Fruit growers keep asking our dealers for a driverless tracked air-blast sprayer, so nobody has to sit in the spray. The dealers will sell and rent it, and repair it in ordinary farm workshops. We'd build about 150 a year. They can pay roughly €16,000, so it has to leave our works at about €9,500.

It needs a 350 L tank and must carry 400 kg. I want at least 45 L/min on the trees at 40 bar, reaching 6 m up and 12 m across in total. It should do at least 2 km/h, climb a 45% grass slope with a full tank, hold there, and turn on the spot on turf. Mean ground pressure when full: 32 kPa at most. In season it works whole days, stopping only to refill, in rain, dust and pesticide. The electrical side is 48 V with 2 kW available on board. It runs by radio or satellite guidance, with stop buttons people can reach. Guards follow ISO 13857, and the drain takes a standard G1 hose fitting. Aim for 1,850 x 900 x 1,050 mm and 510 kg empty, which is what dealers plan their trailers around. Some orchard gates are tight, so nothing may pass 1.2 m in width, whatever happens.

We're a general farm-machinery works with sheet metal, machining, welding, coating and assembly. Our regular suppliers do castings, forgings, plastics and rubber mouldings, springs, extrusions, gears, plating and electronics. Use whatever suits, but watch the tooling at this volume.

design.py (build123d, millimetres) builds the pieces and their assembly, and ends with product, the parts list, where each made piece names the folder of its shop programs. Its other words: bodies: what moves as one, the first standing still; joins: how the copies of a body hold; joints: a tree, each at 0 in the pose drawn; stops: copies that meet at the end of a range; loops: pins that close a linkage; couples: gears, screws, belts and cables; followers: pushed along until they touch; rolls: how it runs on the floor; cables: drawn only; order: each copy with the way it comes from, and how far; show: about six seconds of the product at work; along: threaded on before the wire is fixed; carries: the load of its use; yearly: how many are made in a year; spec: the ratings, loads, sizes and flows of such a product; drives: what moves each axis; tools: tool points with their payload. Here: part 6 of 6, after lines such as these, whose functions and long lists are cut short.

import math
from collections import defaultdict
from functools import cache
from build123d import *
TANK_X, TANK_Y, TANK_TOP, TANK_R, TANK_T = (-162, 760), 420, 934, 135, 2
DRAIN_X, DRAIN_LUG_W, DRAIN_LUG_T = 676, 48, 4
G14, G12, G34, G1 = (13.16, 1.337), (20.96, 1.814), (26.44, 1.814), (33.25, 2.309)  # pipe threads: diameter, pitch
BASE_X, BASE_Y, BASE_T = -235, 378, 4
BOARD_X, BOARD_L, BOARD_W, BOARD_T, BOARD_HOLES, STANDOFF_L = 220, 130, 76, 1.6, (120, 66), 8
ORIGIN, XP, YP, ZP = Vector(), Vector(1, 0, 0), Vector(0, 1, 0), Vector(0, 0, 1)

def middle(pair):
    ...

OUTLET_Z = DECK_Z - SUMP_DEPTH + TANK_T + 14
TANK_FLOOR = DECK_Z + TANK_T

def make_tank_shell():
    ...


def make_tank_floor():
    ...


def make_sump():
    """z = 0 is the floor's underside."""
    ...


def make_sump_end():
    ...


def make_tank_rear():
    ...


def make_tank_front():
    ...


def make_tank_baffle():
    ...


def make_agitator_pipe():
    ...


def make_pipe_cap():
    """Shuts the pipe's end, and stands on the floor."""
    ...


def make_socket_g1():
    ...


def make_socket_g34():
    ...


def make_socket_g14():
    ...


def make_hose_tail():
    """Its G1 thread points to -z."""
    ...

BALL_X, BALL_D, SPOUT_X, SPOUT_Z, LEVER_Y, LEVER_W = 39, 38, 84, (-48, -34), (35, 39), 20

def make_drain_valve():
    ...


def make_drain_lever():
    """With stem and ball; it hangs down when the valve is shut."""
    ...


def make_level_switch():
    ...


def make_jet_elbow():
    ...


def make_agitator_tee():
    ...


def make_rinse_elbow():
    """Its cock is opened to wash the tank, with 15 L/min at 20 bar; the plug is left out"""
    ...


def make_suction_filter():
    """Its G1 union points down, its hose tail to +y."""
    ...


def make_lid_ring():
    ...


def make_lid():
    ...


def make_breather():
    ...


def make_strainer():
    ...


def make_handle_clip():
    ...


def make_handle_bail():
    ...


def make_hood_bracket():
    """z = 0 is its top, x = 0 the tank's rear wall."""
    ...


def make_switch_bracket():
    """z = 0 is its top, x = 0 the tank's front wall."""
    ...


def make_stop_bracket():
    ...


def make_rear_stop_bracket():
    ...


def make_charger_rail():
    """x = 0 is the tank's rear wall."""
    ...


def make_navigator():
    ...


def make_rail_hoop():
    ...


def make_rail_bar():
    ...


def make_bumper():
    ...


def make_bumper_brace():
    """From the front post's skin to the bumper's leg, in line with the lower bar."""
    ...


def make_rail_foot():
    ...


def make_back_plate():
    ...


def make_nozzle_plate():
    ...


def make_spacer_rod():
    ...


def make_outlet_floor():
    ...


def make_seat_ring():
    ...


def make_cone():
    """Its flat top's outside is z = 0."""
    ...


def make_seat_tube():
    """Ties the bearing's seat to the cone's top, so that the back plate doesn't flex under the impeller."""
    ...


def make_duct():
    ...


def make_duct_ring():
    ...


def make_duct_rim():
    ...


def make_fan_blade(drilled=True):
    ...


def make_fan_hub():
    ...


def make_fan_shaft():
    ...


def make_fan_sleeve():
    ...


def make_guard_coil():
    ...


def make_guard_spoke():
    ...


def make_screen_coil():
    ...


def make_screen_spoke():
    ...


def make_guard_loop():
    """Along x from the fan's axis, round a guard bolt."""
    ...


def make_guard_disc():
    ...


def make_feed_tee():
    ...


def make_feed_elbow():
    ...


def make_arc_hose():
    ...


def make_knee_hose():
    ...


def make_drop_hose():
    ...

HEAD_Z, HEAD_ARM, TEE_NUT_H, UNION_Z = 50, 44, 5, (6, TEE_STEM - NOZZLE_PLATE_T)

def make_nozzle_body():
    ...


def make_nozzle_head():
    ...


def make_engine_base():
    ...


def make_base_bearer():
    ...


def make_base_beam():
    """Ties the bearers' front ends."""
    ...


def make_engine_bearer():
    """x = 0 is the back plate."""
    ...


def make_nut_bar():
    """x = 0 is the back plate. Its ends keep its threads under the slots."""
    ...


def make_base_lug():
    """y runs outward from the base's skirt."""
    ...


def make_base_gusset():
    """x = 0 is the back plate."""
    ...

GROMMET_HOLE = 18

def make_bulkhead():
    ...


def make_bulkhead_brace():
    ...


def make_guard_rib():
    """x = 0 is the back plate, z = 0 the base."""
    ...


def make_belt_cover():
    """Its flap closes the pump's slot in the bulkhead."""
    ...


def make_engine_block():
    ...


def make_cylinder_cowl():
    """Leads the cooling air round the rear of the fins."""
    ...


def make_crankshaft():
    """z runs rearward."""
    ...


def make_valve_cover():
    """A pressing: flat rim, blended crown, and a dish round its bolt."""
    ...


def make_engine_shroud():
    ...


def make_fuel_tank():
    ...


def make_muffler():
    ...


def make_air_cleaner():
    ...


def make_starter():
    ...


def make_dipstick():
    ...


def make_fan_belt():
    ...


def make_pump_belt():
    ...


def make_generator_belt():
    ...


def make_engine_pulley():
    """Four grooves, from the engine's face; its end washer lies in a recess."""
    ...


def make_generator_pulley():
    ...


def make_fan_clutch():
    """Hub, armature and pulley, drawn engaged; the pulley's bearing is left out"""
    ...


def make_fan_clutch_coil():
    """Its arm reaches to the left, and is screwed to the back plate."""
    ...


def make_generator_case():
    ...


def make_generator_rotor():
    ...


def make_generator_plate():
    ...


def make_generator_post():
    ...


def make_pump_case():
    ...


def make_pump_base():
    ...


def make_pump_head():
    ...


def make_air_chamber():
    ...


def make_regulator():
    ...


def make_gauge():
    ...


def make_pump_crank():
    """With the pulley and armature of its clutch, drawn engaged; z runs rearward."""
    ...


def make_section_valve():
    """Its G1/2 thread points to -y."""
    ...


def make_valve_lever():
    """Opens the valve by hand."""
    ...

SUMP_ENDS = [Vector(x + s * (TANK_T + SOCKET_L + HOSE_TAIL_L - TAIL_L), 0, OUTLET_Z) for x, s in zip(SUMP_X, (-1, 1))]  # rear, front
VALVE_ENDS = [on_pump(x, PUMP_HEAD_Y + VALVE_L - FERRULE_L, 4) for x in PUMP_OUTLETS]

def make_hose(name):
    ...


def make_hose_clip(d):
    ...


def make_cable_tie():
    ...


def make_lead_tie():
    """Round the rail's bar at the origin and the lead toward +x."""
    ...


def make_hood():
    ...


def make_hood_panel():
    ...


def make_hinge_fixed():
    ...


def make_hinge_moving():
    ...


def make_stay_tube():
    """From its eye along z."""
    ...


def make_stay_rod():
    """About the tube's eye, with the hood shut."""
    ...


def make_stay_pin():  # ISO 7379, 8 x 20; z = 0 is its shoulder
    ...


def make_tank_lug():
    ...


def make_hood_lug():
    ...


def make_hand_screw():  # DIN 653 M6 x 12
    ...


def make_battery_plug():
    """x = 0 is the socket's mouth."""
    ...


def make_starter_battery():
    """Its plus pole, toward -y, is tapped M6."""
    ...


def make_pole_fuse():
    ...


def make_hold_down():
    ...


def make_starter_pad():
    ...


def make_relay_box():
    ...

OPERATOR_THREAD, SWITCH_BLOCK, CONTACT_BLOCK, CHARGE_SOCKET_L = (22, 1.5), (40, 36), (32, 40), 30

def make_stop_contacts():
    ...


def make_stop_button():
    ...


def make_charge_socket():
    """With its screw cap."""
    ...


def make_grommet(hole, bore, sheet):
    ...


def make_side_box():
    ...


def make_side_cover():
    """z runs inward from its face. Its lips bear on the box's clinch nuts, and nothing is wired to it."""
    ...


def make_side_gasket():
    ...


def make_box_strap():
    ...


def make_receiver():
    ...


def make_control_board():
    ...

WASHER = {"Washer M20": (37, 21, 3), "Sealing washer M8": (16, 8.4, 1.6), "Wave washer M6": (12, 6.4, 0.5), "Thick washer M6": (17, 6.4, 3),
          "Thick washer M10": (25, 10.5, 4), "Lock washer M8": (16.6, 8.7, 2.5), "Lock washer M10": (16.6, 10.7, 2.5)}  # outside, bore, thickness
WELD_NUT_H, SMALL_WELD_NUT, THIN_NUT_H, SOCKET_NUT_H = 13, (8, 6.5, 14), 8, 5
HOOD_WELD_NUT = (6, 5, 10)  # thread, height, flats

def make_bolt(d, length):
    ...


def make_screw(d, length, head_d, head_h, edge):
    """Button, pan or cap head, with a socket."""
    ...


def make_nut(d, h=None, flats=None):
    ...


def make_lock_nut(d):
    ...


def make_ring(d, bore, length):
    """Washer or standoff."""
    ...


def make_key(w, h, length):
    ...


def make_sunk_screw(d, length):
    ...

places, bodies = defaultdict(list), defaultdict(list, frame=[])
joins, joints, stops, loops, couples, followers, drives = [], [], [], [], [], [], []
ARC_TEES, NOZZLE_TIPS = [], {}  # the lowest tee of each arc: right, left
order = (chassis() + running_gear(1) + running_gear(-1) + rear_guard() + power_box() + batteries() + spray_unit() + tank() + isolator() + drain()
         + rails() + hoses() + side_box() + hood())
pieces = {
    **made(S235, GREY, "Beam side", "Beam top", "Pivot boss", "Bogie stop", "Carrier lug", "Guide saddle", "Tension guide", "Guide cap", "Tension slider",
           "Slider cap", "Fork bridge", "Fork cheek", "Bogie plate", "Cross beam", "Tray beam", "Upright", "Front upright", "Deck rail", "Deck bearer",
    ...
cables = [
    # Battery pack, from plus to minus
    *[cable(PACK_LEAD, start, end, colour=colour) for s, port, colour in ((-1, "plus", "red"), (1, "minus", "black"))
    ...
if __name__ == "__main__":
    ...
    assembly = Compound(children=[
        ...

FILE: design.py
        *[place * make_battery_plug() for place in places["Battery plug"]],  # Battery plug
        *[place * make_bolt(8, 130) for place in places["Bolt M8x130"]],  # Bolt M8x130
        *[place * make_lock_nut(8) for place in places["Lock nut M8"]],  # Lock nut M8
        *[place * make_bolt(8, 20) for place in places["Bolt M8x20"]],  # Bolt M8x20
        *[place * make_back_plate() for place in places["Back plate"]],  # Back plate
        *[place * make_seat_ring() for place in places["Seat ring"]],  # Seat ring
        *[place * make_seat_tube() for place in places["Seat tube"]],  # Seat tube
        *[place * make_cone() for place in places["Cone"]],  # Cone
        *[place * make_screen_coil() for place in places["Screen coil"]],  # Screen coil
        *[place * make_screen_spoke() for place in places["Screen spoke"]],  # Screen spoke
        *[place * make_spacer_rod() for place in places["Spacer rod"]],  # Spacer rod
        *[place * make_outlet_floor() for place in places["Outlet floor"]],  # Outlet floor
        *[place * make_nozzle_plate() for place in places["Nozzle plate"]],  # Nozzle plate
        *[place * make_duct_ring() for place in places["Duct ring"]],  # Duct ring
        *[place * make_duct() for place in places["Duct"]],  # Duct
        *[place * make_engine_base() for place in places["Engine base"]],  # Engine base
        *[place * make_base_bearer() for place in places["Base bearer"]],  # Base bearer
        *[place * make_base_beam() for place in places["Base beam"]],  # Base beam
        *[place * make_engine_bearer() for place in places["Engine bearer"]],  # Engine bearer
        *[place * make_nut_bar() for place in places["Nut bar"]],  # Nut bar
        *[place * make_base_gusset() for place in places["Base gusset"]],  # Base gusset
        *[place * make_base_lug() for place in places["Base lug"]],  # Base lug
        *[place * make_guard_rib() for place in places["Guard rib"]],  # Guard rib
        *[place * make_nut(*SMALL_WELD_NUT) for place in places["Weld nut M8"]],  # Weld nut M8
        *[place * make_generator_post() for place in places["Generator post"]],  # Generator post
        *[place * make_duct_rim() for place in places["Duct rim"]],  # Duct rim
        *[place * make_rear_stop_bracket() for place in places["Rear stop bracket"]],  # Rear stop bracket
        *[place * make_fan_shaft() for place in places["Fan shaft"]],  # Fan shaft
        *[place * make_fan_sleeve() for place in places["Fan sleeve"]],  # Fan sleeve
        *[place * make_key(8, 7, 32) for place in places["Key 8x7x32"]],  # Key 8x7x32
        *[place * make_fan_clutch() for place in places["Fan clutch"]],  # Fan clutch
        *[place * make_fan_clutch_coil() for place in places["Fan clutch coil"]],  # Fan clutch coil
        *[place * make_fan_hub() for place in places["Fan hub"]],  # Fan hub
        *[place * make_fan_blade() for place in places["Fan blade"]],  # Fan blade
        *[place * make_screw(6, 50, 10, 6, 0.6) for place in places["Cap screw M6x50"]],  # Cap screw M6x50
        *[place * make_lock_nut(6) for place in places["Lock nut M6"]],  # Lock nut M6
        *[place * make_bolt(8, 30) for place in places["Bolt M8x30"]],  # Bolt M8x30
        *[place * make_feed_elbow() for place in places["Feed elbow"]],  # Feed elbow
        *[place * make_arc_hose() for place in places["Arc hose"]],  # Arc hose
        *[place * make_nozzle_body() for place in places["Nozzle body"]],  # Nozzle body
        *[place * make_nozzle_head() for place in places["Nozzle head"]],  # Nozzle head
        *[place * make_nut(G14[0], TEE_NUT_H, 19) for place in places["Thin nut G1_4"]],  # Thin nut G1_4
        *[place * make_feed_tee() for place in places["Feed tee"]],  # Feed tee
        *[place * make_knee_hose() for place in places["Knee hose"]],  # Knee hose
        *[place * make_drop_hose() for place in places["Drop hose"]],  # Drop hose
        *[place * make_guard_coil() for place in places["Guard coil"]],  # Guard coil
        *[place * make_guard_disc() for place in places["Guard disc"]],  # Guard disc
        *[place * make_guard_spoke() for place in places["Guard spoke"]],  # Guard spoke
        *[place * make_guard_loop() for place in places["Guard loop"]],  # Guard loop
        *[place * make_ring(*WASHER["Thick washer M6"]) for place in places["Thick washer M6"]],  # Thick washer M6
        *[place * make_bolt(6, 20) for place in places["Bolt M6x20"]],  # Bolt M6x20
        *[place * make_hood_panel() for place in places["Hood panel"]],  # Hood panel
        *[place * make_hinge_fixed() for place in places["Hinge fixed leaf"]],  # Hinge fixed leaf
        *[place * make_hinge_moving() for place in places["Hinge moving leaf"]],  # Hinge moving leaf
        *[place * make_bolt(6, 16) for place in places["Bolt M6x16"]],  # Bolt M6x16
        *[place * make_bulkhead() for place in places["Bulkhead"]],  # Bulkhead
        *[place * make_bulkhead_brace() for place in places["Bulkhead brace"]],  # Bulkhead brace
        *[place * make_grommet(GROMMET_HOLE, 12, BASE_T) for place in places["Bulkhead grommet"]],  # Bulkhead grommet
        *[place * make_pump_case() for place in places["Pump case"]],  # Pump case
        *[place * make_pump_base() for place in places["Pump base"]],  # Pump base
        *[place * make_pump_head() for place in places["Pump head"]],  # Pump head
        *[place * make_gauge() for place in places["Gauge"]],  # Gauge
        *[place * make_air_chamber() for place in places["Air chamber"]],  # Air chamber
        *[place * make_regulator() for place in places["Regulator"]],  # Regulator
        *[place * make_pump_crank() for place in places["Pump crank"]],  # Pump crank
        *[place * make_section_valve() for place in places["Section valve"]],  # Section valve
        *[place * make_valve_lever() for place in places["Valve lever"]],  # Valve lever
        *[place * make_generator_case() for place in places["Generator case"]],  # Generator case
        *[place * make_generator_rotor() for place in places["Generator rotor"]],  # Generator rotor
        *[place * make_generator_pulley() for place in places["Generator pulley"]],  # Generator pulley
        *[place * make_generator_plate() for place in places["Generator plate"]],  # Generator plate
        *[place * make_sunk_screw(8, 20) for place in places["Sunk screw M8x20"]],  # Sunk screw M8x20
        *[place * make_key(6, 6, 40) for place in places["Key 6x6x40"]],  # Key 6x6x40
        *[place * make_engine_block() for place in places["Engine block"]],  # Engine block
        *[place * make_engine_shroud() for place in places["Engine shroud"]],  # Engine shroud
        *[place * make_fuel_tank() for place in places["Fuel tank"]],  # Fuel tank
        *[place * make_muffler() for place in places["Muffler"]],  # Muffler
        *[place * make_air_cleaner() for place in places["Air cleaner"]],  # Air cleaner
        *[place * make_starter() for place in places["Starter"]],  # Starter
        *[place * make_valve_cover() for place in places["Valve cover"]],  # Valve cover
        *[place * make_cylinder_cowl() for place in places["Cylinder cowl"]],  # Cylinder cowl
        *[place * make_dipstick() for place in places["Dipstick"]],  # Dipstick
        *[place * make_crankshaft() for place in places["Crankshaft"]],  # Crankshaft
        *[place * make_engine_pulley() for place in places["Engine pulley"]],  # Engine pulley
        *[place * make_key(8, 7, 50) for place in places["Key 8x7x50"]],  # Key 8x7x50
        *[place * make_bolt(10, 40) for place in places["Bolt M10x40"]],  # Bolt M10x40
        *[place * make_lock_nut(10) for place in places["Lock nut M10"]],  # Lock nut M10
        *[place * make_fan_belt() for place in places["Fan belt"]],  # Fan belt
        *[place * make_pump_belt() for place in places["Pump belt"]],  # Pump belt
        *[place * make_generator_belt() for place in places["Generator belt"]],  # Generator belt
        *[place * make_belt_cover() for place in places["Belt cover"]],  # Belt cover
        *[place * make_starter_battery() for place in places["Starter battery"]],  # Starter battery
        *[place * make_pole_fuse() for place in places["Pole fuse"]],  # Pole fuse
        *[place * make_hold_down() for place in places["Hold down"]],  # Hold down
        *[place * make_starter_pad() for place in places["Starter pad"]],  # Starter pad
        *[place * make_relay_box() for place in places["Relay box"]],  # Relay box
        *[place * make_bolt(10, 20) for place in places["Bolt M10x20"]],  # Bolt M10x20
        *[place * make_tank_floor() for place in places["Tank floor"]],  # Tank floor
        *[place * make_tank_shell() for place in places["Tank shell"]],  # Tank shell
        *[place * make_tank_baffle() for place in places["Tank baffle"]],  # Tank baffle
        *[place * make_tank_rear() for place in places["Tank rear"]],  # Tank rear
        *[place * make_tank_front() for place in places["Tank front"]],  # Tank front
        *[place * make_sump() for place in places["Sump"]],  # Sump
        *[place * make_sump_end() for place in places["Sump end"]],  # Sump end
        *[place * make_switch_bracket() for place in places["Switch bracket"]],  # Switch bracket
        *[place * make_stop_bracket() for place in places["Stop bracket"]],  # Stop bracket
        *[place * make_charger_rail() for place in places["Charger rail"]],  # Charger rail
        *[place * make_agitator_pipe() for place in places["Agitator pipe"]],  # Agitator pipe
        *[place * make_pipe_cap() for place in places["Pipe cap"]],  # Pipe cap
        *[place * make_agitator_tee() for place in places["Agitator tee"]],  # Agitator tee
        *[place * make_navigator() for place in places["Navigator"]],  # Navigator
        *[place * make_charge_socket() for place in places["Charge socket"]],  # Charge socket
        *[place * make_nut(OPERATOR_THREAD[0], SOCKET_NUT_H, 27) for place in places["Socket nut"]],  # Socket nut
        *[place * make_socket_g1() for place in places["Socket G1"]],  # Socket G1
        *[place * make_suction_filter() for place in places["Suction filter"]],  # Suction filter
        *[place * make_hose_tail() for place in places["Hose tail"]],  # Hose tail
        *[place * make_level_switch() for place in places["Level switch"]],  # Level switch
        *[place * make_drain_valve() for place in places["Drain valve"]],  # Drain valve
        *[place * make_drain_lever() for place in places["Drain lever"]],  # Drain lever
        *[place * make_socket_g34() for place in places["Socket G3_4"]],  # Socket G3_4
        *[place * make_jet_elbow() for place in places["Jet elbow"]],  # Jet elbow
        *[place * make_socket_g14() for place in places["Socket G1_4"]],  # Socket G1_4
        *[place * make_rinse_elbow() for place in places["Rinse elbow"]],  # Rinse elbow
        *[place * make_handle_clip() for place in places["Handle clip"]],  # Handle clip
        *[place * make_handle_bail() for place in places["Handle bail"]],  # Handle bail
        *[place * make_hood_bracket() for place in places["Hood bracket"]],  # Hood bracket
        *[place * make_nut(*HOOD_WELD_NUT) for place in places["Weld nut M6"]],  # Weld nut M6
        *[place * make_tank_lug() for place in places["Tank lug"]],  # Tank lug
        *[place * make_lid_ring() for place in places["Lid ring"]],  # Lid ring
        *[place * make_lid() for place in places["Lid"]],  # Lid
        *[place * make_breather() for place in places["Breather"]],  # Breather
        *[place * make_strainer() for place in places["Strainer"]],  # Strainer
        *[place * make_screw(4.8, 16, 9.5, 3.7, 2) for place in places["Tapping screw 4.8x16"]],  # Tapping screw 4.8x16
        *[place * make_bumper() for place in places["Bumper"]],  # Bumper
        *[place * make_rail_hoop() for place in places["Rail hoop"]],  # Rail hoop
        *[place * make_rail_bar() for place in places["Rail bar"]],  # Rail bar
        *[place * make_rail_foot() for place in places["Rail foot"]],  # Rail foot
        *[place * make_bumper_brace() for place in places["Bumper brace"]],  # Bumper brace
        *[place * make_bolt(8, 45) for place in places["Bolt M8x45"]],  # Bolt M8x45
        *[place * make_hose("Sump hose") for place in places["Sump hose"]],  # Sump hose
        *[place * make_hose("Drain hose") for place in places["Drain hose"]],  # Drain hose
        *[place * make_hose("Suction hose") for place in places["Suction hose"]],  # Suction hose
        *[place * make_hose("Return hose") for place in places["Return hose"]],  # Return hose
        *[place * make_hose("Rinse hose") for place in places["Rinse hose"]],  # Rinse hose
        *[place * make_hose("Link hose") for place in places["Link hose"]],  # Link hose
        *[place * make_hose("Left feed hose") for place in places["Left feed hose"]],  # Left feed hose
        *[place * make_hose("Right feed hose") for place in places["Right feed hose"]],  # Right feed hose
        *[place * make_hose_clip(25) for place in places["Hose clip 25"]],  # Hose clip 25
        *[place * make_hose_clip(32) for place in places["Hose clip 32"]],  # Hose clip 32
        *[place * make_cable_tie() for place in places["Cable tie"]],  # Cable tie
        *[place * make_side_box() for place in places["Side box"]],  # Side box
        *[place * make_box_strap() for place in places["Box strap"]],  # Box strap
        *[place * make_ring(4.2, 3, STANDOFF_L) for place in places["Standoff M3"]],  # Standoff M3
        *[place * make_side_cover() for place in places["Side cover"]],  # Side cover
        *[place * make_side_gasket() for place in places["Side gasket"]],  # Side gasket
        *[place * make_lead_tie() for place in places["Lead tie"]],  # Lead tie
        *[place * make_receiver() for place in places["Receiver"]],  # Receiver
        *[place * make_stop_button() for place in places["Stop button"]],  # Stop button
        *[place * make_stop_contacts() for place in places["Stop contacts"]],  # Stop contacts
        *[place * make_control_board() for place in places["Control board"]],  # Control board
        *[place * make_screw(3, 6, 5.6, 2.4, 1.2) for place in places["Screw M3x6"]],  # Screw M3x6
        *[place * make_hood() for place in places["Hood"]],  # Hood
        *[place * make_hood_lug() for place in places["Hood lug"]],  # Hood lug
        *[place * make_stay_tube() for place in places["Stay tube"]],  # Stay tube
        *[place * make_stay_rod() for place in places["Stay rod"]],  # Stay rod
        *[place * make_stay_pin() for place in places["Stay pin"]],  # Stay pin
        *[place * make_lock_nut(5) for place in places["Lock nut M5"]],  # Lock nut M5
        *[place * make_ring(*WASHER["Wave washer M6"]) for place in places["Wave washer M6"]],  # Wave washer M6
        *[place * make_hand_screw() for place in places["Hand screw"]],  # Hand screw
    ])

product = {
    "name": "Tracked orchard air-blast sprayer, 350 L",
    "yearly": 150,
    "pieces": pieces,
    "bodies": dict(bodies),
    "joins": joins,
    "joints": joints,
    "stops": stops,
    "loops": loops,
    "couples": couples,
    "followers": followers,
    "drives": drives,
    "cables": cables,
    "order": order,
    "tools": [{"on": "Tank floor-1", "at": [middle(TANK_X), 0, middle((TANK_FLOOR, TANK_TOP))], "payload_kg": 400}],
    "carries": [{"on": ["Tank floor-1"], "newtons": 3925}],
    "rolls": {"along": list(XP), "wheels": [["left sprocket", "Sprocket-1"], ["right sprocket", "Sprocket-2"]], "driven_by": "left sprocket"},
    "show": [{"move": {"engine": 720}, "seconds": 1, "steady": True},
             {"move": {"engine": 3600, "left sprocket": 540}, "seconds": 3, "steady": True},
             {"move": {"engine": 5760, "left sprocket": 180}, "seconds": 2, "steady": True}],
    "spec": {"size": [1850, 900, 1050], "grams": 510000, "volts": 48, "watts": 2000,
             "mates": [["Drain valve-1", "G1"]],
             # A sprocket's load is a turn on the spot with a full tank, on turf.
             "loads": [{"joint": "left sprocket", "newton_metres": 300}, {"joint": "right sprocket", "newton_metres": 300}, {"joint": "fan", "newton_metres": 16},
                       {"in": "Power cover-1", "bar": 0.05}],  # the sealed box holds only the air that sun and electronics warm
             "flows": [{"of": "water", "bar": 40, "in": list(VALVE_ENDS[k]), "out": list(NOZZLE_TIPS[f"{side} nozzle 1"]), "bore": 1.3,
                        "open": {f"{side} nozzle 1": 0}, "shut": {f"{side} nozzle 1": 90}} for k, side in enumerate(("left", "right"))]
             + [{"of": "water", "bar": 0.05, "in": list(SUMP_ENDS[1]), "out": [DRAIN_X + DRAIN_LUG_T + SPOUT_X, 0, OUTLET_Z + SPOUT_Z[0] + 3], "bore": 19,
                 "open": {"drain": 90}, "shut": {"drain": 0}}]},
}
